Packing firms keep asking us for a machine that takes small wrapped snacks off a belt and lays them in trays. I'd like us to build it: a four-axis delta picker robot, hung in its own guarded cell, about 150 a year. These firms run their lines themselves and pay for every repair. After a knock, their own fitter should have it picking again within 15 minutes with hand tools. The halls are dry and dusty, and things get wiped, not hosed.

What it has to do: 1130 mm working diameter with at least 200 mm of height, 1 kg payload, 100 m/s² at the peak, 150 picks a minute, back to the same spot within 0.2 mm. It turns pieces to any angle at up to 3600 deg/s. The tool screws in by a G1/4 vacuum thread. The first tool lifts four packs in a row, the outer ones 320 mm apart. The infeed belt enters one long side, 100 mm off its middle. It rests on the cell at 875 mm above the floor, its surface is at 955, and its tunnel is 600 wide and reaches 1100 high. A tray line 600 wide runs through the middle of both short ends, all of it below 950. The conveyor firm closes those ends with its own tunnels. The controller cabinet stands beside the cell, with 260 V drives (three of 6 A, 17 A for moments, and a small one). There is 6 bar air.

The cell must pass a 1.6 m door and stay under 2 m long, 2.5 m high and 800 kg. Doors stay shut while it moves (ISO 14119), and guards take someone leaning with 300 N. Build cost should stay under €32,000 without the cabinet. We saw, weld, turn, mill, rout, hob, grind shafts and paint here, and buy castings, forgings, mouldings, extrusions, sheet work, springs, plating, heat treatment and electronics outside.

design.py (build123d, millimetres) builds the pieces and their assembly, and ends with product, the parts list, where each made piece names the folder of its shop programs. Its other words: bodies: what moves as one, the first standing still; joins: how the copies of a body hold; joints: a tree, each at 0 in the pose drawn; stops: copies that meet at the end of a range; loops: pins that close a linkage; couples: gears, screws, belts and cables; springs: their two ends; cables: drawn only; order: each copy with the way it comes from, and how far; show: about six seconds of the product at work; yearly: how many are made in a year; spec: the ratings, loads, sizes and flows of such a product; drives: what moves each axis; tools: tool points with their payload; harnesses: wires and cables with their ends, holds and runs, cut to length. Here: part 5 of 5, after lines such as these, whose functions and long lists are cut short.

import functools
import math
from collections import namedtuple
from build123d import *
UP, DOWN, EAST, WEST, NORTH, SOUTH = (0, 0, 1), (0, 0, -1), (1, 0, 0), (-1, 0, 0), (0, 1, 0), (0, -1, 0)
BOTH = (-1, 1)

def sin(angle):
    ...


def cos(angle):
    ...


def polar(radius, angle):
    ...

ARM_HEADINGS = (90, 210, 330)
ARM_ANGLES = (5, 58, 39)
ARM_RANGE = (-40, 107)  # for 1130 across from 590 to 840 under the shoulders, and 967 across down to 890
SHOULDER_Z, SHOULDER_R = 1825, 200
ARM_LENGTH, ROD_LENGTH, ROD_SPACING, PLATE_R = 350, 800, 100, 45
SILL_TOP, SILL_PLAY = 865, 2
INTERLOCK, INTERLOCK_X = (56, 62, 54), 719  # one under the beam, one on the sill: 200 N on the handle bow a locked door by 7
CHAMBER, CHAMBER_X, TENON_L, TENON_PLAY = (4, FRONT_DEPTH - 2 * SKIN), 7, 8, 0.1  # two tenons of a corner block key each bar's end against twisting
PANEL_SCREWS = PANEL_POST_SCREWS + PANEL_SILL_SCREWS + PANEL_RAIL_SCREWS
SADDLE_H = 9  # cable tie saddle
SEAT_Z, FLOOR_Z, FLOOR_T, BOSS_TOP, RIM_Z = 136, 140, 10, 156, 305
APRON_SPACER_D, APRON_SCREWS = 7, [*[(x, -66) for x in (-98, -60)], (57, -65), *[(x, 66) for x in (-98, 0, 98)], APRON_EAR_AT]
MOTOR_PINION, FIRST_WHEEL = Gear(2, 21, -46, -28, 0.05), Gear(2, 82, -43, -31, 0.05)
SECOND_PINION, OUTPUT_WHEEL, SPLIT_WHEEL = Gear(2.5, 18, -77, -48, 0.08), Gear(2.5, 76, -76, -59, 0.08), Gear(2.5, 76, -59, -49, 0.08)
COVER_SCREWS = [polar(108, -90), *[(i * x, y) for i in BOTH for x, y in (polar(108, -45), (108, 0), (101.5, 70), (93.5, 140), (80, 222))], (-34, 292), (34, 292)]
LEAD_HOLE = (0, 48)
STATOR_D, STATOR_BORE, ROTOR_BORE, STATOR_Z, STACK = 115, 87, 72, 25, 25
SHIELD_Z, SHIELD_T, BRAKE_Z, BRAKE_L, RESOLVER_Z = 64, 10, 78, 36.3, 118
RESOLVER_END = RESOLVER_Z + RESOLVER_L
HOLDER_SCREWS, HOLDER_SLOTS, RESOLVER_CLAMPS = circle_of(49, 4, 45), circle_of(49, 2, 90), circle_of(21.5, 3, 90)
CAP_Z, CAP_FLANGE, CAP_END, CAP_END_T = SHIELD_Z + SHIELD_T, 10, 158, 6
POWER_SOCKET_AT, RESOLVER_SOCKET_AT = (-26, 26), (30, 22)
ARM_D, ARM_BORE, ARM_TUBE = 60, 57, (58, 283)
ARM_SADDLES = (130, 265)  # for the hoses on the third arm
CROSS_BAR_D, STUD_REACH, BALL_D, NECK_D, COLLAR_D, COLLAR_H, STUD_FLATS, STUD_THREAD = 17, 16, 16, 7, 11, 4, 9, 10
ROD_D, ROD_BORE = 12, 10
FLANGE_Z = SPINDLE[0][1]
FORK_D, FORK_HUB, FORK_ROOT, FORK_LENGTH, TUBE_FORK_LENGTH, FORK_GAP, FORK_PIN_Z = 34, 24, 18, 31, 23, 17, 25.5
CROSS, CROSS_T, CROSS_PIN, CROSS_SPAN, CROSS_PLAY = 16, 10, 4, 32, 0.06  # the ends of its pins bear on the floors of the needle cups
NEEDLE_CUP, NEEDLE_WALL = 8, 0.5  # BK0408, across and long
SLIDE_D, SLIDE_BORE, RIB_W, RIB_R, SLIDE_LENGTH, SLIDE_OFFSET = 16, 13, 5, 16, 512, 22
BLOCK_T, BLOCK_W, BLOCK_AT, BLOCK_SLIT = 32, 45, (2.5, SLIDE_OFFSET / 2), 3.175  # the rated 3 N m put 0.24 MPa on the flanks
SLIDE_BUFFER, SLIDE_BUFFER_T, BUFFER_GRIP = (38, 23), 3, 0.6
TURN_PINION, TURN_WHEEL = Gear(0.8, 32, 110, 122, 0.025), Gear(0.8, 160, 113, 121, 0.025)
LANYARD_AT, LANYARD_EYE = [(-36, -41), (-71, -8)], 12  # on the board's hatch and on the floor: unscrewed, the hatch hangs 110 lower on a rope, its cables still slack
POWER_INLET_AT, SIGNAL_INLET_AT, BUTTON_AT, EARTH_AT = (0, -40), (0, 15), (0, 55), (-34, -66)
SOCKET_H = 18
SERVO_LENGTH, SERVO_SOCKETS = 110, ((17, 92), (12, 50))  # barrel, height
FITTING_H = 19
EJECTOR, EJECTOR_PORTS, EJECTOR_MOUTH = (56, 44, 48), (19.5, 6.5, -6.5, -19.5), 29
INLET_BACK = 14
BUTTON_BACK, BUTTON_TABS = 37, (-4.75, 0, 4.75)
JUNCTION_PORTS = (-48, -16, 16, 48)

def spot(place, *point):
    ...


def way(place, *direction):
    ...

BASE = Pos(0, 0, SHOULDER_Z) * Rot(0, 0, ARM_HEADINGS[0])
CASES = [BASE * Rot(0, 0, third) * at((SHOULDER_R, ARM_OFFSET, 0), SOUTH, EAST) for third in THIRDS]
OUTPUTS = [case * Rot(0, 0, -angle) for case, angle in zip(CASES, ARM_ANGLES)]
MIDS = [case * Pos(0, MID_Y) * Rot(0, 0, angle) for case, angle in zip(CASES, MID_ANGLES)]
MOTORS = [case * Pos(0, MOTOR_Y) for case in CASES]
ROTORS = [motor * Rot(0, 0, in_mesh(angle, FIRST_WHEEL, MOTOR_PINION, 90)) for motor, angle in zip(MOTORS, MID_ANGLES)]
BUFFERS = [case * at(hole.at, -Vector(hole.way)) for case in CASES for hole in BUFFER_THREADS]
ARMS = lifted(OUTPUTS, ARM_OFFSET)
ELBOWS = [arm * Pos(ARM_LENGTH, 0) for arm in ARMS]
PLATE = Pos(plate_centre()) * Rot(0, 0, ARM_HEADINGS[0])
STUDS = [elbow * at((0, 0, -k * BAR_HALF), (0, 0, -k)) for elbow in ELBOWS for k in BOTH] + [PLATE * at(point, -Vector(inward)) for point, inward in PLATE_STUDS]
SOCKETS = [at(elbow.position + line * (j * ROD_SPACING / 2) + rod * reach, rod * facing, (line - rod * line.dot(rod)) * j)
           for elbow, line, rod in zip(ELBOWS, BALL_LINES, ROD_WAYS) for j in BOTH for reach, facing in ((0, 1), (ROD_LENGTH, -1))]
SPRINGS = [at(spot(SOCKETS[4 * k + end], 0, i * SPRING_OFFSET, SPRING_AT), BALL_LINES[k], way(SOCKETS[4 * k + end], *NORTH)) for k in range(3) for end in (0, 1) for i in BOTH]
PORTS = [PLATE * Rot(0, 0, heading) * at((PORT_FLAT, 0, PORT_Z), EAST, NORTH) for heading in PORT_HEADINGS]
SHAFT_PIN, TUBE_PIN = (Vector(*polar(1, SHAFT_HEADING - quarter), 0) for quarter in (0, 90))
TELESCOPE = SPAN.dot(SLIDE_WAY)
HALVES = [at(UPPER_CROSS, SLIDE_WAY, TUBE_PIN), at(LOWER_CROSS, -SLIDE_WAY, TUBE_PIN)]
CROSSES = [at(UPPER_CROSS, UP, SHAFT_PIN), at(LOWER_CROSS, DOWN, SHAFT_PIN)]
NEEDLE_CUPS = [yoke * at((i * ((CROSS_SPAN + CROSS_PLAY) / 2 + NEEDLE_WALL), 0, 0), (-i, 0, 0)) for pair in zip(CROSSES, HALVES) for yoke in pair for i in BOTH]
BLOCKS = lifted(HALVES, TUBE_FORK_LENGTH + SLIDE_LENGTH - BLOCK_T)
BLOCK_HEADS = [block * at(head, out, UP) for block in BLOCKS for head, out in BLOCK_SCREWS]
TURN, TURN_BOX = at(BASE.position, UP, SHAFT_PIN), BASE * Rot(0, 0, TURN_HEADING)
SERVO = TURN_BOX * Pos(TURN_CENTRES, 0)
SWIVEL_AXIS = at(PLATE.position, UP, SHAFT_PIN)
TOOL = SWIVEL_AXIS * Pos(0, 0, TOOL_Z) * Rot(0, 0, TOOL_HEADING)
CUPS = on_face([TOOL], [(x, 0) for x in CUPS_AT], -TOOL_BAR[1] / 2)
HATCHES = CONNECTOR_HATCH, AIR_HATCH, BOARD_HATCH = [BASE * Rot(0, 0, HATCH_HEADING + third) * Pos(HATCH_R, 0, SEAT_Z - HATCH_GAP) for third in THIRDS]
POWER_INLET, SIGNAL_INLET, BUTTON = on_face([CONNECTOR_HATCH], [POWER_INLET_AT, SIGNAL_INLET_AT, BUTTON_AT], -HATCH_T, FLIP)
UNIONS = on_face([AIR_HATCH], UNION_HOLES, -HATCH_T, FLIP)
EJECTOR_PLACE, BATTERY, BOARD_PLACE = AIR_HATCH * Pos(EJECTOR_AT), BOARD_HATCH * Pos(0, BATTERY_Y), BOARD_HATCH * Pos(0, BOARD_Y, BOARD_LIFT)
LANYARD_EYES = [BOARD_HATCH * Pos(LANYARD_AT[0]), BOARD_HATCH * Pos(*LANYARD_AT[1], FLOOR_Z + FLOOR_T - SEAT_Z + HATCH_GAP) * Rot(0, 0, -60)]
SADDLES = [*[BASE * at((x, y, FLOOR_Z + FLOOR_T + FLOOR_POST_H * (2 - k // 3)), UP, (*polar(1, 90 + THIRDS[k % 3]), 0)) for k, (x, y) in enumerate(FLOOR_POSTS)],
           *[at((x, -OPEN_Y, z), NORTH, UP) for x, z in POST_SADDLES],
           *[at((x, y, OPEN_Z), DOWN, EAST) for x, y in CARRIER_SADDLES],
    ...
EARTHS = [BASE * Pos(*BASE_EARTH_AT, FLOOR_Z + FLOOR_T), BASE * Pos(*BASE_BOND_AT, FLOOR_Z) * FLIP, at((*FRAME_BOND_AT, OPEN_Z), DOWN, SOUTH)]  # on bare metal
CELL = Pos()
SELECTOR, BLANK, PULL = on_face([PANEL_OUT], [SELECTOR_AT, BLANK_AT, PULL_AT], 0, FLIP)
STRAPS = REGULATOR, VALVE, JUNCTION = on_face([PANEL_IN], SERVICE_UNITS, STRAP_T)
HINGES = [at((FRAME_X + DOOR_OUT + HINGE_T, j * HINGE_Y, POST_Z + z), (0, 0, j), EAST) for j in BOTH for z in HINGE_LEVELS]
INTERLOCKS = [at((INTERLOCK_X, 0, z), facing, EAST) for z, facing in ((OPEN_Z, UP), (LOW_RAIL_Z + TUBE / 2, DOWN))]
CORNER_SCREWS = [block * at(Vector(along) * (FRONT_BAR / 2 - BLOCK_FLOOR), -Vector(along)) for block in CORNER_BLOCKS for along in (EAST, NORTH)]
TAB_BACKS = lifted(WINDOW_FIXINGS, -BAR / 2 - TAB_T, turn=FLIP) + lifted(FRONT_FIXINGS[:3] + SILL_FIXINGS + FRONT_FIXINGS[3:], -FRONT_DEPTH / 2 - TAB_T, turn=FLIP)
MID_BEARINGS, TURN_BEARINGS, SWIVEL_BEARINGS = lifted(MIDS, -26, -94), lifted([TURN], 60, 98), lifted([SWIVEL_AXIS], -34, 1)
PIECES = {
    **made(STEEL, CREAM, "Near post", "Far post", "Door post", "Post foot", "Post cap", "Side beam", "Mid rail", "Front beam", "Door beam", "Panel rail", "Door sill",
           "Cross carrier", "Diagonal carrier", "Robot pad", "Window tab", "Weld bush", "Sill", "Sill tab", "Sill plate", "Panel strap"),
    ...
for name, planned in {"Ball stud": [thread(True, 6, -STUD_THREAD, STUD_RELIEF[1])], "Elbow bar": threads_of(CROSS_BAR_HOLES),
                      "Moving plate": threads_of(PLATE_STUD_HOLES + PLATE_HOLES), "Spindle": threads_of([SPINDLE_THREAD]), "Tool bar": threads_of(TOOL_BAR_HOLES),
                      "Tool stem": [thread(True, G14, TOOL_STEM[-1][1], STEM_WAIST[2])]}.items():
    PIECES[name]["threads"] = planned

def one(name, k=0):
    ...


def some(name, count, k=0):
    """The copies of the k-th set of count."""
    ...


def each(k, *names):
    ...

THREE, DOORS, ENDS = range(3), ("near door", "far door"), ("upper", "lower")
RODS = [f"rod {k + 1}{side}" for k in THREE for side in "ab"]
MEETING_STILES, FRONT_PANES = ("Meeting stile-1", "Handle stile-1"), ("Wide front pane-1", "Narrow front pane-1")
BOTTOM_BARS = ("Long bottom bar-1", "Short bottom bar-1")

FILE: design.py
POST_COPIES = ["Near post-1", "Far post-1", "Door post-1", "Door post-2"]
BEAMS = {"Front beam-1": (0, 1), "Panel rail-1": (0, 1), "Side beam-1": (0, 2), "Mid rail-1": (0, 2), "Side beam-2": (1, 3), "Mid rail-2": (1, 3), "Door beam-1": (2, 3), "Door sill-1": (2, 3)}
TAB_HOSTS = [POST_COPIES[n] for n in (0, 0, 2, 2, 1, 1, 3, 3)] + [host for post in POST_COPIES[:2] for host in (post, post, "Front beam-1")]

BODIES = {
    "frame": [],
    # the split wheel gives only by the error of its teeth, and is counted with its arm
    **{f"arm {k + 1}": [*each(k, "Output shaft", "Output wheel", "Split wheel", "Output key", "Arm hub", "Hub key", "Hub washer", "Hub screw", "Hub plug", "Arm tube", "Elbow", "Elbow bar"),
                        *some("Wheel spring", 3, k), *some("Output bearing cone", 2, k), *some("Arm pin", 2, k), *some("Ball stud", 2, k), *some("Arm saddle", 2 * (k == 2))] for k in THREE},
    **{f"mid shaft {k + 1}": [*each(k, "Pinion shaft", "First wheel", "Mid key"), *some("Mid bearing inner", 2, k)] for k in THREE},
    **{f"rotor {k + 1}": each(k, "Motor shaft", "Rotor", "Rotor hub", "Rotor key", "Motor pinion", "Pinion key", "Pinion washer", "Pinion screw", "Front bearing inner", "Rear bearing inner",
                              "Brake disc", "Brake key", "Resolver rotor") for k in THREE},
    **{rod: [one("Rod", n), *some("Rod socket", 2, n), *some("Bearing ring", 2, n), *some("Anchor pin", 2, n), *some("Spring bush", 4, n)] for n, rod in enumerate(RODS)},
    "plate": [*each(0, "Moving plate", "Swivel housing"), *some("Swivel fitting", 2), *some("Swivel screw", 3), *some("Swivel bearing outer", 2), *some("Swivel O-ring", 2), *some("Ball stud", 6, 1)],
    "tool": [*each(0, "Spindle", "Flange O-ring", "Tool stem", "Stem seal", "Tool bar"), *each(1, "Shaft fork", "Fork pin"), *some("Needle cup", 2, 2), *some("Swivel bearing inner", 2),
             *some("Tool dowel", 2), *some("Bar plug", 2), *some("Cup fitting", 4), *some("Suction cup", 4)],
    "turn shaft": [*each(0, "Turn shaft", "Turn wheel", "Turn key", "Wheel washer", "Wheel screw", "Shaft fork", "Fork pin"), *some("Needle cup", 2), *some("Turn bearing inner", 2)],
    "rotor 4": each(0, "Servo shaft", "Turn pinion"),
    **{f"{end} cross": [*each(n, "Joint cross", "Long cross pin"), *some("Short cross pin", 2, n)] for n, end in enumerate(ENDS)},
    **{f"{end} tube": [*each(n, "Tube fork", "Telescope tube", "Tube pin", "Slide block"), *some("Block screw", 3, n), *some("Block nut", 3, n),
                       *some("Slide buffer", 2, n), *some("Needle cup", 2, 2 * n + 1)] for n, end in enumerate(ENDS)},
    **{door: [MEETING_STILES[n], *each(n, "Hinge stile", "Door crossbar"), *some("Lock tongue", 2, n), *some("Tongue screw", 4, n), *some("Strike", 4)[n::2], *some("Strike screw", 4)[n::2], *some("Door rail", 2, n),
              *some("Door pane", 2, n), *some("Door joint screw", 6, n), *some("Hinge door leaf", 3, n), *some("Door leaf screw", 6, n),
              *(["Door handle-1", *some("Door handle screw", 2), "Lap plate-1", *some("Lap screw", 2)] if n else [])] for n, door in enumerate(DOORS)},
    "selector knob": ["Selector knob-1"],
    "brake button": ["Brake button-1"],
}

# The screws and ball studs of gears, motors, arms and plate go in with thread locker, and the cups' pipe threads with a sealant that locks them.
JOINS = [
    # MAG welds of the frame, the sill and the panel
    *[[beam, POST_COPIES[n], "weld"] for beam, posts in BEAMS.items() for n in posts],
    *[[one(plate, n), post, "weld"] for n, post in enumerate(POST_COPIES) for plate in ("Post foot", "Post cap")],
    *[[carrier, beam, "weld"] for n, end in enumerate(("Front beam-1", "Door beam-1")) for carrier, beam in
      (("Cross carrier-1", end), (one("Diagonal carrier", n), end), (one("Diagonal carrier", n), "Side beam-2"))],
    *[[one("Robot pad", k), carrier, "weld"] for k, carrier in enumerate(("Diagonal carrier-1", "Cross carrier-1", "Diagonal carrier-2"))],
    *[[one("Window tab", n), host, "weld"] for n, host in enumerate(TAB_HOSTS)],
    *[[one("Weld bush", n), POST_COPIES[n // 2], "weld"] for n in range(4)],
    *[[plate, "Sill-1", "weld"] for plate in some("Sill plate", 2) + some("Sill tab", 2)],
    *[[strap, "Lower panel-1", "weld"] for strap in some("Panel strap", 3)],
    *[[plate, "Lower panel-1", "glue"] for plate in some("Legend plate", 2)],
    # a pane stands on the bars under it, caught in the slots all round with 2 mm to grow
    *[[pane_copy, bar, "rests"] for n in (0, 1) for pane_copy, bar in (
        (one("Window pane", n), one("Window rail", 2 * n)), (FRONT_PANES[n], BOTTOM_BARS[n]), (FRONT_PANES[n], one("Notch head", n)),
        (one("Door pane", 2 * n), one("Door rail", 2 * n)), (one("Door pane", 2 * n + 1), one("Door crossbar", n)))],
    # main drives and arms
    *[[one(a, k), one(b, k), "press"] for k in THREE for a, b in (
        ("Output wheel", "Output shaft"), ("First wheel", "Pinion shaft"), ("Motor pinion", "Motor shaft"), ("Output seal", "Gear case"), ("Motor seal", "Motor flange"),
        ("Front bearing inner", "Motor shaft"), ("Rear bearing inner", "Motor shaft"), ("Rotor hub", "Motor shaft"), ("Hub plug", "Arm hub"), ("Elbow bar", "Elbow"))],
    *[[one(a, 2 * k + n), one(b, k), "press"] for k in THREE for n, spigot in enumerate(("Arm hub", "Elbow")) for a, b in (
        ("Output bearing cone", "Output shaft"), ("Mid bearing inner", "Pinion shaft"), ("Cover dowel", "Gear case"), ("Lug dowel", "Gear case"), ("Stop dowel", "Gear case"), ("Arm pin", spigot))],
    *[[one("Output bearing cup", 2 * k), one("Gear case", k), "press"] for k in THREE],
    *[[one(a, k), one(b, k), "glue"] for k in THREE for a, b in (
        ("Stator", "Motor tube"), ("Rotor", "Rotor hub"), ("Resolver rotor", "Motor shaft"), ("Arm tube", "Arm hub"), ("Arm tube", "Elbow"))],
    *[[saddle, "Arm tube-3", "glue"] for saddle in some("Arm saddle", 2)],
    # rods
    *[join for n in range(12) for join in ([one("Rod socket", n), one("Rod", n // 2), "glue"], [one("Bearing ring", n), one("Rod socket", n), "press"],
                                          [one("Anchor pin", n), one("Rod socket", n), "press"], *[[bush, one("Anchor pin", n), "press"] for bush in some("Spring bush", 2, n)])],
    # axis 4
    *[[one(a, n), one(b), how] for n, how in enumerate(("press", "glue")) for a, b in (("Swivel bearing inner", "Spindle"), ("Turn bearing inner", "Turn shaft"))],
    *[[one(a, n), one(b, n), "press"] for n in (0, 1) for a, b in (("Fork pin", "Shaft fork"), ("Long cross pin", "Joint cross"), ("Tube pin", "Tube fork"))],
    *[[one("Short cross pin", n), one("Joint cross", n // 2), "press"] for n in range(4)],
    *[[one("Needle cup", n), one(("Shaft fork", "Tube fork")[n // 2 % 2], n // 4), "press"] for n in range(8)],
    *[[one("Slide buffer", n), one("Telescope tube", n // 2), "press"] for n in range(4)],
    *[[one("Tube fork", n), one("Telescope tube", n), "glue"] for n in (0, 1)],
    ["Fork pin-1", "Turn shaft-1", "press"], ["Fork pin-2", "Spindle-1", "press"],
    ["Turn seal-1", "Turn housing-1", "press"], ["Turn wheel-1", "Turn shaft-1", "press"], ["Turn pinion-1", "Servo shaft-1", "glue"],
    ["Silencer-1", "Bulkhead union-4", "press"],
]


# ---------------------------------------------------------------- joints
def hinge(name, on, moves, place, axis=UP, **more):
    return {"name": name, "type": "hinge", "on": on, "moves": moves, "at": spot(place, 0, 0, 0), "axis": way(place, *axis), **more}


def ball(name, on, moves, stud):
    return {**hinge(name, on, moves, stud * Pos(0, 0, STUD_REACH)), "type": "ball"}


SLIDE_RANGE = [SLIDE_LENGTH + 2 * TUBE_FORK_LENGTH + SLIDE_BUFFER_T - TELESCOPE, 2 * (SLIDE_LENGTH + TUBE_FORK_LENGTH - BLOCK_T) - SLIDE_BUFFER_T - TELESCOPE]  # 7 and 9 beyond the workspace
# The controller keeps the plate within the workspace, so one arm alone can't use all of its range.
# With this tool it also keeps the plate no deeper than 840, where the cups clear the conveyor pads. What the packs' outer corners reach beyond 187 from the tool's axis comes off the radius.
JOINTS = [
    *[hinge(f"axis {k + 1}", "frame", f"arm {k + 1}", CASES[k] * Pos(0, 0, -20), DOWN, range=[limit - ARM_ANGLES[k] for limit in ARM_RANGE]) for k in THREE],
    hinge("axis 4", "frame", "turn shaft", TURN_BEARINGS[0]),
    *[hinge(f"mid shaft {k + 1}", "frame", f"mid shaft {k + 1}", MIDS[k] * Pos(0, 0, -20), DOWN) for k in THREE],
    *[hinge(f"motor {k + 1}", "frame", f"rotor {k + 1}", MOTORS[k] * Pos(0, 0, 8), DOWN) for k in THREE],
    hinge("motor 4", "frame", "rotor 4", SERVO * Pos(0, 0, SEAT_Z)),
    *[ball(f"elbow {rod[4:]}", f"arm {n // 2 + 1}", rod, STUDS[n]) for n, rod in enumerate(RODS)],  # every ball swings 45 degrees to either side
    ball("wrist", RODS[0], "plate", STUDS[6]),
    hinge("swivel", "plate", "tool", SWIVEL_AXIS),
    hinge("upper cross", "turn shaft", "upper cross", CROSSES[0], EAST),
    hinge("upper fork", "upper cross", "upper tube", HALVES[0], EAST),
    {**hinge("telescope", "upper tube", "lower tube", BLOCKS[0], range=SLIDE_RANGE), "type": "slide"},
    hinge("lower fork", "lower tube", "lower cross", HALVES[1], EAST),
    *[hinge(door, "frame", door, HINGES[3 * n + 1], range=[0, 180], holds_by="hand", **first)  # two magnets hold it shut while it is unlocked
      for n, (door, first) in enumerate(zip(DOORS, ({"after": {DOORS[1]: 90}}, {})))],
    hinge("selector", "frame", "selector knob", SELECTOR, range=[-90, 0]),
    {**hinge("brake release", "frame", "brake button", BUTTON, DOWN, range=[0, 2.5]), "type": "slide"},
]
LOOPS = [*[{"between": [rod, "plate"], "type": "ball", "at": spot(SOCKETS[2 * n + 1], 0, 0, 0), "axis": way(SOCKETS[2 * n + 1], *UP)} for n, rod in enumerate(RODS) if n],
         *[{"between": ["lower cross", "tool"], "at": spot(CROSSES[1], i * (CROSS_SPAN - NEEDLE_CUP) / 2, 0, 0), "axis": tuple(SHAFT_PIN)} for i in BOTH]]  # the two ends of one pin
COUPLES = [
    *[{"follows": f"mid shaft {k + 1}", "drive": f"axis {k + 1}", "ratio": -OUTPUT_WHEEL.teeth / SECOND_PINION.teeth, "between": each(k, "Pinion shaft", "Output wheel")} for k in THREE],
    *[{"follows": f"motor {k + 1}", "drive": f"mid shaft {k + 1}", "ratio": -FIRST_WHEEL.teeth / MOTOR_PINION.teeth, "between": each(k, "Motor pinion", "First wheel")} for k in THREE],
    {"follows": "motor 4", "drive": "axis 4", "ratio": -TURN_WHEEL.teeth / TURN_PINION.teeth, "between": each(0, "Turn pinion", "Turn wheel")},
]


# ---------------------------------------------------------------- order of assembly
def put(names, direction=None, travel=60, place=CELL):
    step = {"put": [names] if isinstance(names, str) else names}
    return {**step, "from": way(place, *direction), "travel": travel} if direction else step


def lead(names, place, *moves):
    return {**put(names), "path": [way(place, *move) for move in moves]}


def group(name, *steps):
    return {"group": name, "steps": list(steps)}


def bearing(name, n):
    return each(n, f"{name} outer", f"{name} inner")


def frame_steps():
    return [put("Near post-1"), put(["Front beam-1", "Panel rail-1"], NORTH), put("Far post-1", NORTH), put([*some("Side beam", 2), *some("Mid rail", 2)], EAST),
            put(some("Door post", 2), EAST), put(["Door beam-1", "Door sill-1"], EAST, 150), put(some("Post cap", 4), UP), put(some("Post foot", 4), DOWN),
            put(["Cross carrier-1", *some("Diagonal carrier", 2)], UP, 150), put(some("Robot pad", 3), UP),
            put(some("Window tab", 4), SOUTH, 150), put(some("Window tab", 4, 1), NORTH, 150), put(some("Window tab", 14)[8:], WEST), put(some("Weld bush", 4), WEST),
            *[put(some(name, len(SADDLES))[first:last], direction, 30) for first, last, direction in ((6, 12, NORTH), (12, 20, DOWN), (20, 25, DOWN), (25, 29, NORTH), (29, 32, WEST)) for name in ("Tie saddle", "Saddle screw")],
            put("Cable clamp-1", UP), put("Clamp screw-1", UP)]


def gear_steps(k):
    """The bearings are pressed on the shafts outside the case. The output wheel lies between first wheel and rear ball bearing, so the two shafts go in together, in mesh."""
    front, back = (lambda names, direction=direction: put(names, direction, 140, CASES[k]) for direction in (UP, DOWN))
    (front_cup, front_cone), rear_taper = (each(2 * k + n, "Output bearing cup", "Output bearing cone") for n in (0, 1))
    return [group(f"mid shaft {k + 1}", put(one("Pinion shaft", k)), put(one("Mid key", k), EAST, 40, MIDS[k]), put(one("First wheel", k), UP, 60, MIDS[k]),
                  front(bearing("Mid bearing", 2 * k)), back(bearing("Mid bearing", 2 * k + 1))),
            group(f"output wheel {k + 1}", put(one("Output wheel", k)), front(some("Wheel spring", 3, k)), front(one("Split wheel", k))),
            group(f"bearing cap {k + 1}", put(one("Bearing cap", k)), front(one("Cap O-ring", k))),
            group(f"output shaft {k + 1}", put(one("Output shaft", k)), put(one("Output key", k), EAST, 40, OUTPUTS[k]), back(f"@output wheel {k + 1}"), front(front_cone)),
            group(f"gear set {k + 1}", put(f"@output shaft {k + 1}"), put(f"@mid shaft {k + 1}", NORTH, 100, CASES[k])),
            group(f"stop {k + 1}", put(one("Stop block", k)), *[put(one(name, n), UP, 60, BUFFERS[n]) for n in (2 * k, 2 * k + 1) for name in ("Arm buffer", "Buffer screw")]),
            group(f"gear {k + 1}", put(one("Gear case", k)), back(front_cup), back(f"@gear set {k + 1}"),
                  back(one("Mid wave washer", k)), back(one("Mid shim", k)), back(some("Cover dowel", 2, k)), back(one("Gear cover", k)),
                  back(some("Cover screw", len(COVER_SCREWS), k)), back(rear_taper), back(one("Output shim", k)), back(f"@bearing cap {k + 1}"), back(some("Bearing cap screw", 4, k)),
                  back(some("Oil plug", 2, k)), front(one("Output seal", k)), put(one("Hub key", k), EAST, 30, OUTPUTS[k]),
                  front(some("Stop dowel", 2, k)), front(f"@stop {k + 1}"), front(some("Stop screw", 4, k)), put(some("Lug dowel", 2, k), UP, 220))]


def motor_steps(k):
    """Both bearings are pressed on the bare rotor, and the pinion while the shaft's rear end still stands free on the anvil."""
    rear, front = (lambda names, travel=200, direction=direction: put(names, direction, travel, MOTORS[k]) for direction in (UP, DOWN))
    return [group(f"stator {k + 1}", put(one("Stator", k)), front(one("End winding", 2 * k)), rear(one("End winding", 2 * k + 1))),
            group(f"rotor {k + 1}", put(one("Motor shaft", k)), put(one("Rotor key", k), EAST, 40, ROTORS[k]), rear(one("Rotor hub", k)), rear(one("Rotor", k)),
                  front(bearing("Front bearing", k)), rear(bearing("Rear bearing", k))),
            group(f"motor {k + 1}", put(one("Motor flange", k)), rear(one("Motor seal", k)), rear(f"@rotor {k + 1}"),
                  put(one("Pinion key", k), EAST, 100, ROTORS[k]), front(one("Motor pinion", k)), front(one("Pinion washer", k)), front(one("Pinion screw", k)),
                  rear(one("Motor tube", k)), front(some("Flange screw", 4, k)), rear(f"@stator {k + 1}"), rear(one("Motor wave washer", k)), rear(one("Motor shield", k)),
                  put(one("Brake key", k), EAST, 100, ROTORS[k]), rear(each(k, "Brake disc", "Brake body")), rear(some("Brake screw", 3, k)), rear(one("Resolver holder", k)),
                  rear(some("Holder screw", 4, k)), rear(each(k, "Resolver rotor", "Resolver stator")), rear(some("Resolver washer", 3, k)), rear(some("Resolver screw", 3, k)),
                  rear(one("Motor cap", k)), rear(some("Cap screw", 4, k)), rear(each(k, "Power socket", "Resolver socket")), rear(some("Socket screw", 8, k)),
                  front(one("Motor O-ring", k)))]


def turn_steps():
    return [group("servo", put(each(0, "Servo case", "Servo shaft")), put("Turn pinion-1", DOWN)),
            group("turn shaft", put("Turn shaft-1"), put(bearing("Turn bearing", 0), UP, 80)),
            group("turn gear", put("Turn housing-1"), put("@turn shaft", DOWN, 130), put(bearing("Turn bearing", 1), UP), put("Turn seal-1", DOWN),
                  put("Turn key-1", EAST, 90, TURN), put("Turn wheel-1", UP), put("Wheel washer-1", UP), put("Wheel screw-1", UP), put("Turn gearbox-1", UP))]


def hatch_steps():
    return [group("connector hatch", put("Connector hatch-1"), put("Hatch gasket-1", UP), put(each(0, "Power inlet", "Signal inlet"), DOWN), put(some("Inlet screw", 8), DOWN),
                  put(each(0, "Brake button body", "Brake button"), DOWN, 80), put(each(0, "Button nut", "Earth screw"), UP), put("Earth nut-1", DOWN)),
            group("air hatch", put("Air hatch-1"), put("Hatch gasket-2", UP), put("Ejector-1", UP), put(some("Ejector screw", 2), UP, 80),
                  put(some("Bulkhead union", 4), DOWN), put(some("Union nut", 4), UP, 80), put("Silencer-1", DOWN)),
            group("board hatch", put("Board hatch-1"), put("Hatch gasket-3", UP), put([*some("Board spacer", 4), "Battery-1", "Lanyard eye-1"], UP), put([*some("Battery screw", 2), "Lanyard screw-1"], UP),
                  put("Measuring board-1", UP), put(some("Board screw", 4), UP))]


def base_steps():
    """The turn gear goes in before the main gears, whose lower buffers stand under it. A motor comes in a little high, over the scallop."""
    return [*[step for k in THREE for step in gear_steps(k) + motor_steps(k)], *turn_steps(), *hatch_steps(),
            group("base", put("Base-1"), put("@turn gear", DOWN, 400), put(some("Turn gear screw", 4), DOWN, 300),
                  *[step for k in THREE for step in (put(f"@gear {k + 1}", DOWN, 450), put(some("Lug screw", 4, k), DOWN, 300),
                                                     put(one("Apron gasket", k), UP, 200), put(some("Apron spacer", len(APRON_SCREWS), k), UP, 200),
                                                     put(one("Case apron", k), UP, 200), put(some("Apron screw", len(APRON_SCREWS), k), UP, 200),
                                                     lead(f"@motor {k + 1}", CASES[k], (0, 0, 18), (0, 10, 40), (0, 200, 0)), lead(some("Motor screw", 4, k), CASES[k], (0, 0, 190), (0, 200, 0)))],
                  put("@servo", UP, 250), put(some("Servo screw", 4), UP, 250),
                  *[put(f"@{name} hatch", DOWN, 350) for name in ("connector", "air", "board")], put(some("Hatch screw", 12), DOWN, 300), put("Lanyard eye-2", UP, 200), put(["Bonding screw-1", "Lanyard screw-2"], UP, 200),
                  *[put(some("Harness post", 3, k), UP, 200) for k in THREE], put(some("Tie saddle", 6), UP, 200), put(some("Saddle screw", 6), UP, 200),
                  put("Lid gasket-1", UP), put(some("Lid spacer", 12), UP), put("Lid-1", UP), put(some("Lid screw", 12), UP)),
            put(some("Mount shim", 3), UP), put([*some("Spherical washer", 3), *some("Dished washer", 3)], UP),
            put("@base", UP, 500), put(some("Mount washer", 3), UP), put(some("Mount bolt", 3), UP, 100), put(some("Bonding screw", 3)[1:], DOWN)]


def arm_steps(k):
    return [group(f"arm {k + 1}", put(one("Elbow", k)), put(one("Elbow bar", k), DOWN, 90, ARMS[k]), *[put(one("Ball stud", n), UP, 30, STUDS[n]) for n in (2 * k, 2 * k + 1)],
                  put(one("Arm tube", k), WEST, 60, ARMS[k]), put(one("Arm hub", k), WEST, 60, ARMS[k]), put(some("Arm pin", 2, k), DOWN, 20, ARMS[k]), *[put(some("Arm saddle", 2), UP, 20, ARMS[k])] * (k == 2)),
            lead(f"@arm {k + 1}", CASES[k], (0, 0, 44), (0, -500, 0)), *[put(one(name, k), UP, 60, ARMS[k]) for name in ("Hub washer", "Hub screw", "Hub plug")]]


def telescope_steps():
    half = lambda n: [put(one("Slide buffer", 2 * n), DOWN, 30, HALVES[n]), put(one("Tube fork", n), DOWN, 60, HALVES[n]), put(one("Tube pin", n), SOUTH, 40, HALVES[n]),
                      put(one("Joint cross", n), DOWN, 40, HALVES[n]), put(one("Shaft fork", n), UP, 60, CROSSES[n]), put(one("Long cross pin", n), (2 * n - 1, 0, 0), 40, CROSSES[n]),
                      *[put(one("Short cross pin", 2 * n + m), (i, 0, 0), 30, HALVES[n]) for m, i in enumerate(BOTH)],
                      *[put(one("Needle cup", m), DOWN, 12, NEEDLE_CUPS[m]) for m in range(4 * n, 4 * n + 4)]]
    return [*[group(f"slide {n + 1}", put(one("Telescope tube", n)), put(one("Slide buffer", 2 * n + 1), UP, 40, HALVES[n]), put(one("Slide block", n), UP, 40, HALVES[n]),
                    *[put(one(name, m), facing, 60, BLOCK_HEADS[m]) for m in range(3 * n, 3 * n + 3) for name, facing in (("Block screw", UP), ("Block nut", DOWN))]) for n in (0, 1)],
            group("telescope", put("@slide 1"), put("@slide 2", DOWN, 2 * SLIDE_LENGTH, HALVES[0]), *half(0), *half(1)),
            put("@telescope", DOWN, 200), put("Fork pin-1", WEST, 40, CROSSES[0])]


def plate_steps():
    return [group("spindle", put("Spindle-1"), put(bearing("Swivel bearing", 0), UP), put([*some("Tool dowel", 2), "Flange O-ring-1"], DOWN)),
            group("plate", put("Moving plate-1"), *[put(one("Ball stud", n), UP, 12, STUDS[n]) for n in range(6, 12)], put("Swivel housing-1", DOWN), put(some("Swivel screw", 3), DOWN),
                  put("Swivel O-ring-1", DOWN), put("Swivel O-ring-2", UP), put("@spindle", DOWN, 80), put(bearing("Swivel bearing", 1), UP),
                  *[put(one("Swivel fitting", n), UP, 80, port) for n, port in enumerate(PORTS)]),
            put("@plate", DOWN), put("Fork pin-2", EAST, 60, CROSSES[1])]


def rod_steps(n):
    ends = (2 * n, 2 * n + 1)
    return [*[group(f"socket {m + 1}", put(one("Rod socket", m)), put(one("Bearing ring", m), WEST, 30, SOCKETS[m]), put(one("Anchor pin", m), NORTH, 40, SOCKETS[m])) for m in ends],
            group(RODS[n], put(one("Rod", n)), *[put(f"@socket {m + 1}", DOWN, 40, SOCKETS[m]) for m in ends]),
            lead(f"@{RODS[n]}", SOCKETS[2 * n], (4, 0, 0), (4, 6 * BOTH[n % 2], 0), (0, 60 * BOTH[n % 2], 0))]


def spring_steps(n):
    """A spring is stretched over the two pins on one side of a rod pair, and the bushes are pressed through its eyes."""
    socket, side = n // 4 * 4 + n // 2 % 2, n % 2
    return [put(names, (0, BOTH[side], 0), 20, SOCKETS[socket]) for names in (one("Rod spring", n), [one("Spring bush", 2 * socket + side), one("Spring bush", 2 * socket + 5 - side)])]


def tool_steps():
    return [group("tool", put("Tool bar-1"), *[put(one("Bar plug", n), (i, 0, 0), 30, TOOL) for n, i in enumerate(BOTH)],
                  put(some("Cup fitting", 4), DOWN), put(some("Suction cup", 4), DOWN)), put("@tool", DOWN), put("Stem seal-1", DOWN), put("Tool stem-1", DOWN)]


def panel_steps():
    return [group("sill", put("Sill-1"), put(some("Sill plate", 2), WEST), put(some("Sill tab", 2), UP), put(some("Conveyor pad", 2), UP), put(some("Pad screw", 4), UP)),
            put("@sill", WEST, 150), put(some("Sill bolt", 4), WEST),
            group("panel", put("Lower panel-1"), put(some("Panel strap", 3), EAST), put(each(0, "Filter regulator", "Air valve", "Junction box"), EAST), put(some("Strap screw", 6), EAST, 100),
                  put(each(0, "Selector body", "Selector knob"), WEST), put(["Blanking plug-1", "Panel handle-1", *some("Legend plate", 2)], WEST),
                  put([*some("Control nut", 2), *some("Panel handle screw", 2)], EAST, 100)),
            put("@panel", WEST, 150), put(some("Panel screw", len(PANEL_SCREWS)), WEST)]


def leaf_steps(n, j):
    """A front leaf is built up round its pane, and closed by its head."""
    blocks, screws = some("Corner block", 6, n), [put(one("Corner screw", m), UP, 70, CORNER_SCREWS[m]) for m in range(12 * n, 12 * n + 12)]
    return [group(f"front head {n + 1}", put(("Long head-1", "Short head-1")[n]), put(blocks[1], (0, j, 0)), put(blocks[2], (0, -j, 0))),
            group(f"front leaf {n + 1}", put(blocks[4]), put(one("Notch head", n), (0, -j, 0)), put(blocks[3], (0, -j, 0)), put(one("Notch stile", n), DOWN), *screws[8:10], put(blocks[5], DOWN),
                  put(BOTTOM_BARS[n], (0, j, 0)), put(blocks[0], (0, j, 0)), put(FRONT_PANES[n], (0, j, 1), 500),
                  *[lead(one(stile, n), CELL, (0, 0, TENON_L + 2), (0, 60 * side, 0)) for stile, side in (("Outer stile", j), ("Inner stile", -j))], put(f"@front head {n + 1}", UP),
                  *screws[:8], *screws[10:])]


def front_steps():
    return [*leaf_steps(0, -1), *leaf_steps(1, 1), group("front guard", put("@front leaf 1"), put(some("Leaf dowel", 2), NORTH), put("@front leaf 2", NORTH),
                                                             put("Infeed collar-1", WEST), put(some("Notch screw", 6), WEST)), put("@front guard", WEST),
            *[lead(one(name, m), CELL, (150, 0, 0), (0, 0, SILL_TOP / 2 - TAB_BACKS[m].position.Z), (0, BOTH[m // 12] * 1000, 0)) for m in range(8, 16) for name in ("Tab washer", "Tab screw")]]


def guard_steps(n, j):
    """One side window and one door."""
    stiles = [one("Hinge stile", n), MEETING_STILES[n]][::-j]
    return [group(f"window {n + 1}", put(one("Window rail", 2 * n)), put(one("Window pane", n), UP),
                  put(one("Window stile", 2 * n), WEST), put(one("Window stile", 2 * n + 1), EAST), put(one("Window rail", 2 * n + 1), UP),
                  put(some("Window joint screw", 2, 2 * n), WEST), put(some("Window joint screw", 2, 2 * n + 1), EAST)),
            put(f"@window {n + 1}", (0, j, 0), 150), *[put(some(name, 4, n), (0, -j, 0), 30) for name in ("Tab washer", "Tab screw")],
            group(DOORS[n], put(stiles[0]), put([*some("Door rail", 2, n), one("Door crossbar", n)], NORTH), put(some("Door joint screw", 3, 2 * n), SOUTH),
                  put(some("Door pane", 2, n), NORTH, 800), put(stiles[1], NORTH), put(some("Door joint screw", 3, 2 * n + 1), NORTH),
                  put([*some("Lock tongue", 2, n), *some("Strike", 4)[n::2]], WEST), put([*some("Tongue screw", 4, n), *some("Strike screw", 4)[n::2]], WEST),
                  *[put(each(3 * n + m, "Hinge door leaf", "Hinge post leaf"), EAST) for m in THREE], put(some("Door leaf screw", 6, n), EAST),
                  *([put(["Door handle-1", "Lap plate-1"], EAST), put(some("Door handle screw", 2), WEST), put(some("Lap screw", 2), EAST)] if n else [])),
            put(some("Hinge packer", 3, n), EAST), put(f"@{DOORS[n]}", EAST, 100), put(some("Post leaf screw", 6, n), EAST)]


ORDER = [*frame_steps(), *base_steps(), *[step for k in THREE for step in arm_steps(k)], *telescope_steps(), *plate_steps(),
         *[step for n in range(6) for step in rod_steps(n)], *[step for n in range(12) for step in spring_steps(n)], *tool_steps(), *panel_steps(),
         *[put(some(name, count, n), facing) for n, facing in enumerate((UP, DOWN)) for name, count in (("Door magnet", 2), ("Magnet screw", 4))],
         *[put(some(name, count, n), facing, 80) for n, facing in enumerate((DOWN, UP)) for name, count in (("Interlock", 1), ("Interlock screw", 2))],
         *front_steps(), *[step for n, j in enumerate(BOTH) for step in guard_steps(n, j)],
         put(some("Standoff stud", 8), UP), put([*some("Long standoff", 4), *some("Short standoff", 4), *some("Lifting eye", 4)], UP, 120), put(some("Roof bar", 2), UP), put("Roof-1", UP), put(some("Roof washer", 8), UP),
         put([*some("Roof screw", 4), *some("Roof bar screw", 4)], UP)]


# ---------------------------------------------------------------- wiring and hoses
# The controller stands in a cabinet of its own; its cables end at the two inlets under the base and at the junction box.
# Rails:
#   260 V AC from the cabinet's four drives, at the power inlet: 6 A (17 A for 50 ms) for each of axes 1 to 3, 1.4 A (4 A peak) for axis 4
#   24 V brake rail, 2.5 A, from the cabinet's brake contactor, and 24 V release rail, 2.5 A, always live: both at the power inlet
#   24 V logic rail, 0.4 A, at the signal inlet, fused on the measuring board; 5 V, 0.5 A, from the board's converter
#   backed rail of the board, from 5 V or else the 3.6 V battery behind two diodes (2.8 V at 23 mA): the four exciters, on the battery one at a time, and through 3.3 V the processor
#   24 V cell rail, 1 A, at the junction box
# Loads:
#   motors 1 to 4: one drive each, over the power harness
#   brakes 1 to 3: the brake contactor, or the release button's other contact, over the power harness
#   resolvers 1 to 4: J1 to J4 of the measuring board, each with its own exciter and screened cable; J5 takes their angles to the controller by RS-485, every 50 us
#   pick and blow-off valves: Q1 and Q2 of the board; vacuum switch: its divider R7, R8; all on J7
#   two guard locks: pins 1 and 2 of their ports release them, 0.33 A each, once the drives have braked the axes to rest (stop category 1) and the brakes are on
#   their contacts, pins 3 to 6, lie in series in two channels, closed only with both doors shut and locked at head and foot; either channel opens the cabinet's motor and brake contactors
#   air valve: pins 4 and 3 of its port (ISO 20401); the selector, on pins 1 and 4 of the next port, feeds it through a link in the cabinet
def end(on, by, place, point=(0, 0, 0), out=UP, row=EAST, **more):
    return {"on": on, "by": by, "at": spot(place, *point), "out": way(place, *out), "row": way(place, *row), **more}


def hold(place, point, along, **more):
    return {"at": spot(place, *point), "along": way(place, *along), **more}


def saddles(d, *numbers):
    return {f"s{k}": hold(SADDLES[k], (0, 0, SADDLE_H + d / 2), EAST, tie=one("Tie saddle", k)) for k in numbers}


def on_board(reference):
    return {"board": "Measuring board-1", "ref": reference}


def cable(kind, start, stop, nets, amps, pins=None):
    """pins: each core's pin at both ends, where they don't count up from 1."""
    pins = pins or [(n + 1, n + 1) for n in range(len(nets))]
    return {"kind": kind, "from": start, "to": stop, "cores": [[net, str(a), str(b), colour, amps] for net, (a, b), colour in zip(nets, pins, CORE_COLOURS)]}

def single(name, after, line, start, stop, run, holds=None):
    """A harness of one cable or hose, from end a to end b."""
    return {"name": name, "after": after, "ends": {"a": start, "b": stop}, "holds": holds or {}, "runs": [["a", *run, "b"]], "cables": [line]}


def hose(colour):
    return {"kind": f"{colour} PU hose 6x4", "d": 6, "from": "a", "to": "b"}


def resolver_nets(axis):
    return [f"EXP{axis}", f"EXN{axis}", f"SIN{axis}", "MID", f"COS{axis}", "MID"]


def motor_leads(k):
    """Winding, brake and resolver come with their leads, which are drawn out through the cap and soldered to the two sockets."""
    def leads(name, unit, start, out, socket, pins_at, first_pin, length, points, wires):
        return {"name": f"{name} {k + 1} leads", "after": one("Resolver screw", 3 * k), "runs": [["unit", length, *[spot(MOTORS[k], *point) for point in points], "socket"]],
                "ends": {"unit": end(unit, "lead", MOTORS[k], start, out, pitch=1.2), "socket": end(one(socket, k), "solder", MOTORS[k], (*pins_at, CAP_END - CAP_END_T), DOWN, pitch=2)},
                "wires": [[net, f"unit.{n + 1}", f"socket.{n + first_pin}", *wire] for n, (net, *wire) in enumerate(wires)]}

    x, y = POWER_SOCKET_AT
    return [leads("Motor", one("End winding", 2 * k + 1), (*LEAD_HOLE, STATOR_Z + STACK + 6.5), UP, "Power socket", (x, y + 3), 1, 148, [(*LEAD_HOLE, BRAKE_Z + 5), (*LEAD_HOLE, RESOLVER_Z), (20, 38, 136), (4, 30, 146), (-16, 36, 130)],
                  [*[[f"{phase}{k + 1}", f"AWG20 PTFE 600 V {colour}", 6] for phase, colour in PHASES], ["PE", "AWG20 PTFE 600 V green-yellow"]]),
            leads("Brake", one("Brake body", k), (0, -43.5, BRAKE_Z + 20), (0, -1, 2), "Power socket", (x, y - 3), 5, 142, [(*HOLDER_SLOTS[1], RESOLVER_Z), (-20, -40, 130), (-40, -5, 130)],
                  [["BRAKE", "AWG22 PTFE red", 0.83], ["0V", "AWG22 PTFE blue", 0.83]]),
            leads("Resolver", one("Resolver stator", k), (0, -14.5, RESOLVER_END), UP, "Resolver socket", RESOLVER_SOCKET_AT, 1, 92, [(14, -26, 142), (40, -4, 130)],
                  [[net, f"AWG28 PTFE {colour}", 0.05] for net, colour in zip(resolver_nets(k + 1), CORE_COLOURS)])]


def motor_plug(socket, by, point, k):
    return end(one(socket, k), by, MOTORS[k], (*point, CAP_END + SOCKET_H))


def servo_plug(by, n):
    return end("Servo case-1", by, SERVO, (-42, 0, SEAT_Z + SERVO_SOCKETS[n][1]), WEST, NORTH)


def union(n, out):
    return end(one("Bulkhead union", n), "fitting", UNIONS[n], (0, 0, out[2] * FITTING_H), out)


def ejector_port(n):
    return end("Ejector-1", "fitting", EJECTOR_PLACE, (EJECTOR_PORTS[n], EJECTOR_MOUTH, 24), NORTH)


def junction_port(n, by="M12 4"):
    return end("Junction box-1", by, JUNCTION, (-29, JUNCTION_PORTS[n], 36), WEST, NORTH, keyed="numbered sleeves")


def lock_cable(name, colour, n, run):
    line = cable(f"6x0.25 {colour} cable", "a", "b", [f"LOCK{n + 1}_{net}" for net in ("FREE", "0V", "STOP1_OUT", "STOP1_IN", "STOP2_OUT", "STOP2_IN")], 0.33)
    plug = end(one("Interlock", n), "M12 8", INTERLOCKS[n], (-INTERLOCK[0] / 2 - 12, 0, -15), WEST, UP, exit=SOUTH)
    return single(name, one("Interlock screw", 2 * n), line, junction_port(3 - n, "M12 8"), plug, run, saddles(5.6, *[int(stop[1:]) for stop in run if isinstance(stop, str)]))


def arm_hose(name, colour, n, lengths, bend, loop):
    """Down the third arm and one of its rods, and in a loop to the swivel."""
    rod, outer = SOCKETS[8 + 2 * n], BOTH[n] * (ROD_D / 2 + 3)
    holds = {**{f"arm{m}": hold(ARMS[2], (x, -3.3 * BOTH[n], ARM_D / 2 + SADDLE_H + 3), EAST, tie=one("Arm saddle", m)) for m, x in enumerate(ARM_SADDLES)},
             **{f"rod{m}": hold(rod, (0, outer, z), UP, tie=one("Rod", 4 + n)) for m, z in enumerate((170, 420, 670))}}
    return single(name, "@tool", hose(colour), union(n + 1, UP), end(one("Swivel fitting", n), "fitting", PORTS[n], (0, 0, FITTING_H)),
                  [lengths[0], spot(ARMS[2], 20, 15 * n, 110), "arm0", 136, "arm1", lengths[1], *[spot(ELBOWS[2], *point) for point in bend],
                   "rod0", 251, "rod1", 251, "rod2", lengths[2], *[spot(PLATE, *point) for point in loop]], holds)


CORE_COLOURS = ("white", "brown", "green", "yellow", "grey", "pink")
PHASES = (("U", "black"), ("V", "brown"), ("W", "grey"))
SERVICE_LOOPS = {2: (245, (38, -12, 82), (0, -40, 80), (-45, 15, 66)), 3: (250, (40, -35, 72), (0, -55, 62), (-45, 5, 58)), 4: (260, (35, -45, 100), (-8, -55, 105), (-42, 8, 80)),
                 5: (230, (-12, 25, 62), (-8, -22, 50), (-45, -15, 45)), 7: (235, (12, 30, 72), (5, -15, 70), (-35, 10, 72))}  # by socket: length, and the points over the hatch
HARNESSES = [
    *[harness for k in THREE for harness in motor_leads(k)],
    {"name": "Power", "after": "Saddle screw-1",
     "ends": {"in": end("Connector hatch-1", "M40 24", POWER_INLET, (0, 0, -INLET_BACK), DOWN, drawn="Power inlet-1", amps=13, mm2=1.5),
              "earth": end("Earth screw-1", "ring M4", CONNECTOR_HATCH, (*EARTH_AT, 0), NORTH, UP), "base": end("Bonding screw-1", "ring M5", EARTHS[0], out=NORTH, row=UP),
              "button": end("Brake button body-1", "spade 2.8", BUTTON, (0, 0, -BUTTON_BACK), DOWN, pitch=BUTTON_TABS[2]),
              **{f"m{k + 1}": motor_plug("Power socket", "M17 7", POWER_SOCKET_AT, k) for k in THREE}, "m4": servo_plug("M17 7", 0)},
     "holds": {**saddles(12, 0), **saddles(8, 1, 2), "y": hold(CONNECTOR_HATCH, (-35, -28, 92), WEST), "hub": hold(BASE, (-70, -20, 262), SOUTH)},
     "runs": [*[{"via": via, "cover": "braid"} for via in (["in", 95, "y"], ["y", 110, "s0"], ["m2", 75, "y"], ["s0", 210, spot(BASE, -10, 60, 262), "hub"], ["hub", 75, "s1"],
                                                          ["hub", 190, spot(BASE, 0, -85, 255), "s2"], ["s1", 160, "m3"], ["s2", 160, "m1"], ["m4", 75, "hub"])],
              ["button", 115, "y"], ["earth", 110, "y"], ["base", 160, "y"]],
     "wires": [*[[f"{phase}{k + 1}", f"in.{3 * k + n + 1}", f"m{k + 1}.{n + 1}", f"{1 if k < 3 else 0.5} mm2 flex 600 V {colour}", 6 if k < 3 else 1.4] for k in range(4) for n, (phase, colour) in enumerate(PHASES)],
               *[["PE", f"in.{n}", stop, "1 mm2 flex 600 V green-yellow"] for n, stop in enumerate(("earth.1", "base.1", "m1.4", "m2.4", "m3.4", "m4.4"), 13)],
               ["BRAKE_RAIL", "in.19", "button.1", "0.5 mm2 flex orange", 2.5], ["RELEASE_RAIL", "in.20", "button.3", "0.5 mm2 flex violet", 2.5],
               *[[net, start, f"{motor}.{pin}", f"0.5 mm2 flex {colour}", round(0.83 * (3 - n), 2)] for net, source, pin, colour in (("BRAKE", "button.2", 5, "red"), ("0V", "in.21", 6, "blue"))
                 for n, (start, motor) in enumerate(((source, "m2"), (f"m2.{pin}", "m3"), (f"m3.{pin}", "m1")))]]},
    {"name": "Signals", "after": "Saddle screw-1",
     "ends": {**{f"j{n}": {**on_board(f"J{n}"), "keyed": "numbered sleeves"} for n in (2, 3, 4, 5, 7)},
              **{f"r{k + 1}": motor_plug("Resolver socket", "M12 8", RESOLVER_SOCKET_AT, k) for k in (1, 2)}, "r4": servo_plug("M12 8", 1),
              "in": end("Connector hatch-1", "M23 12", SIGNAL_INLET, (0, 0, -INLET_BACK), DOWN, drawn="Signal inlet-1"),
              "ejector": end("Ejector-1", "M12 5", EJECTOR_PLACE, (0, 0, EJECTOR[2] + 12), row=(1, 1, 0), exit=way(EJECTOR_PLACE, -1, 1, 0))},
     "holds": {**saddles(9, 3, 4), **saddles(14, 5), "hub": hold(BASE, (-5, -72, 200), WEST)},
     "runs": [*[[f"j{n}", length, *[spot(BOARD_HATCH, *point) for point in loop], "s5"] for n, (length, *loop) in SERVICE_LOOPS.items()],
              ["s5", 145, spot(BASE, 60, -92, 204), "hub"], ["hub", 215, "r4"], ["hub", 200, spot(BASE, -110, -15, 204), "s4"],
              ["hub", 365, spot(BASE, -85, 0, 170), spot(BASE, 20, 90, 195), "s3"], ["s3", 180, "r2"], ["s3", 125, "in"], ["s4", 180, "r3"], ["s4", 125, "ejector"]],
     "cables": [*[cable("6x0.14 screened twisted-pair cable", f"j{n}", f"r{n}", resolver_nets(n), 0.05) for n in (2, 3, 4)],
                cable("4x0.14 screened twisted-pair cable", "j5", "in", ["+24V", "GND", "A", "B"], 0.4), cable("5x0.14 cable", "j7", "ejector", ["VIN", "PICK", "GND", "VACUUM", "BLOW"], 0.15)]},
    single("Resolver 1", "Saddle screw-1", cable("6x0.14 screened twisted-pair cable", "a", "b", resolver_nets(1), 0.05), {**on_board("J1"), "keyed": "numbered sleeves"},
           motor_plug("Resolver socket", "M12 8", RESOLVER_SOCKET_AT, 0), [260, *[spot(BOARD_HATCH, *point) for point in ((55, 15, 66), (66, -28, 100), (58, 10, 130))]]),
    {"name": "Battery lead", "after": "Board screw-1", "ends": {"j6": on_board("J6"), "pack": end("Battery-1", "lead", BATTERY, (15, 0, 20))}, "runs": [["pack", 65, "j6"]],
     "wires": [["BATTERY", "pack.1", "j6.1", "AWG24 red", 0.06], ["GND", "pack.2", "j6.2", "AWG24 black", 0.06]]},
    {"name": "Frame earth", "after": "Bonding screw-2", "runs": [["base", 180, "frame"]], "wires": [["PE", "base.1", "frame.1", "4 mm2 flex green-yellow"]],
     "ends": {name: end(one("Bonding screw", n), "ring M5", EARTHS[n], out=WEST, row=UP) for n, name in ((1, "base"), (2, "frame"))}},
    *[single(f"Ejector {name}", "Union nut-1", hose("black"), ejector_port(n), union(n, DOWN), [100]) for n, name in enumerate(("supply", "vacuum", "blow-off", "exhaust"))],
    arm_hose("Vacuum hose", "green", 0, (305, 330, 285), [(55, 10, 45)], [(*polar(150, 180), 35), (*polar(105, 160), -22)]),
    arm_hose("Blow-off hose", "yellow", 1, (295, 425, 300), [(0, -10, 78), (62, -2, 45), (65, -10, -45)], [(*polar(160, 240), 20), (*polar(105, 215), -22)]),
    single("Regulator hose", "Strap screw-1", hose("green"), end("Filter regulator-1", "fitting", REGULATOR, (21 + FITTING_H, 0, 36), EAST, UP),
           end("Air valve-1", "fitting", VALVE, (-13 - FITTING_H, -22, 26), WEST, UP), [510, (-735, -510, 420), (-730, -560, 290), (-740, -450, 250)]),
    single("Air line", "Panel screw-1", hose("green"), end("Air valve-1", "fitting", VALVE, (-13 - FITTING_H, 22, 26), WEST, UP), union(0, UP),
           [935, (-695, -520, 400), (-665, -720, 620), (-670, -750, 840), "s6", 403, "s7", 403, "s8", 430, (-675, -600, 1965), "s12", 287, "s13", 495, (-60, -400, 1880)], saddles(6, 6, 7, 8, 12, 13)),
    lock_cable("Interlock cable", "grey", 0, [625, (-685, -640, 650), (-667, -735, 840), "s9", 402, "s10", 402, "s11", 390, (-655, -630, 1960), "s14", 437, "s15", 302, "s16", 377, "s17", 235, "s18", 202, "s19", 170]),
    lock_cable("Foot lock cable", "white", 1, [720, (-675, -680, 600), (-645, -800, 780), (-670, -815, 950), "s20", 420, (-505, -830, 850), "s21", 367, "s22", 312, "s23", 367, "s24",
                                               215, (685, -750, 990), "s25", 232, "s26", 232, "s27", 232, "s28", 245, (670, -735, 135), "s29", 232, "s30", 232, "s31", 195]),
    single("Valve cable", "Strap screw-1", cable("2x0.25 cable", "a", "b", ["AIR_ON", "CELL_0V"], 0.13, [(4, 4), (3, 3)]), junction_port(0), end("Air valve-1", "M12 4", VALVE, (0, 75, 22), NORTH),
           [305, (-725, -490, 470), (-710, -400, 460), (-735, -340, 500)]),
    single("Selector cable", "Control nut-1", cable("2x0.25 cable", "a", "b", ["CELL_24V", "AIR_ON"], 0.13, [(1, 1), (4, 2)]), junction_port(1), end("Selector body-1", "screw", SELECTOR, (0, 0, -45), DOWN),
           [300, (-715, -510, 590), (-685, -440, 690)]),
]

LANYARD = {"d": 1.5, "finish": "stainless steel", "through": [["frame", spot(place, *point), way(place, *direction)] for place, point, direction in (
    (LANYARD_EYES[0], (LANYARD_EYE, 0, 2), EAST), (BOARD_HATCH, (-6, -40, 24), UP), (BOARD_HATCH, (-28, -40, 46), WEST), (LANYARD_EYES[1], (LANYARD_EYE, 0, 2), WEST))]}

# ---------------------------------------------------------------- the product
def reach(x, y, depth, turn, seconds):
    move = {"axis 4": turn}
    for k, heading in enumerate(ARM_HEADINGS):
        out, aside = x * cos(heading) + y * sin(heading) + PLATE_R - SHOULDER_R, y * cos(heading) - x * sin(heading)
        distance = math.hypot(out, depth)
        bend = math.acos((distance ** 2 + ARM_LENGTH ** 2 + aside ** 2 - ROD_LENGTH ** 2) / (2 * distance * ARM_LENGTH))
        move[f"axis {k + 1}"] = round(math.degrees(math.atan2(depth, out) - bend) - ARM_ANGLES[k], 1)
    return {"move": move, "seconds": seconds}


def visit(x, y, turn):
    """Across, down to a belt 80 above the conveyor pads, and up again."""
    return [reach(x, y, 660, turn, 0.7), reach(x, y, 760, turn, 0.3), reach(x, y, 660, turn, 0.3)]


product = {
    "name": "Delta picker in its guarded cell",
    "yearly": 150,
    "pieces": PIECES,
    "bodies": BODIES,
    "joins": JOINS,
    "joints": JOINTS,
    "loops": LOOPS,
    "couples": COUPLES,
    "stops": [*[{"joint": "telescope", "at": limit, "between": ["Slide block-2", one("Slide buffer", n)]} for n, limit in enumerate(SLIDE_RANGE)],
              *[{"joint": door, "at": 0, "between": each(n, "Strike", "Door magnet")} for n, door in enumerate(DOORS)],
              *[{"joint": door, "at": 180, "between": each(3 * n, "Hinge door leaf", "Hinge post leaf")} for n, door in enumerate(DOORS)]],
    "springs": [{"copy": one("Rod spring", n), "from": [RODS[n // 4 * 2], spot(spring, 0, 0, 0)], "to": [RODS[n // 4 * 2 + 1], spot(spring, 0, 0, ROD_SPACING)]} for n, spring in enumerate(SPRINGS)],
    # 4.3 and 12 N m through 16.5 to 1; at 100 m/s2 about half of the peak speeds up rotor and gears, and the rest reaches the arm
    # with 1 kg that holds in the middle of the workspace; at its rim the controller allows less
    "drives": [*[{"joint": f"axis {k + 1}", "by": each(k, "Stator", "Rotor"), "rated": 68, "peak": 190, "speed": 1620, "brake": True} for k in THREE],
               {"joint": "axis 4", "by": each(0, "Servo case", "Servo shaft"), "rated": 3, "peak": 6, "speed": 3600}],
    "tools": [{"on": "Spindle-1", "at": spot(PLATE, 0, 0, FLANGE_Z), "payload_kg": 1}],
    "harnesses": HARNESSES,
    "cables": [LANYARD],
    "order": ORDER,
    "show": [*visit(150, 330, 0), *visit(-300, -200, 180), *visit(280, -250, 60), *visit(-300, 150, 270), {"move": {f"axis {k + 1}": 0 for k in range(4)}, "seconds": 0.8}],
    "spec": {"grams": 725000, "mates": [["Spindle-1", "G1/4"]], "volts": 260,
             "loads": [{"on": "Spindle-1", "newtons": 110, "way": DOWN, "at": spot(PLATE, 0, 0, FLANGE_Z)}],  # 1 kg at 100 m/s2, and its weight
             "flows": [{"of": "air", "bar": 0.6, "in": spot(cup, 0, 0, -8), "out": spot(PORTS[0], 0, 0, 10), "bore": 2} for cup in CUPS[::3]]},  # drawn by 0.6 bar of vacuum
}
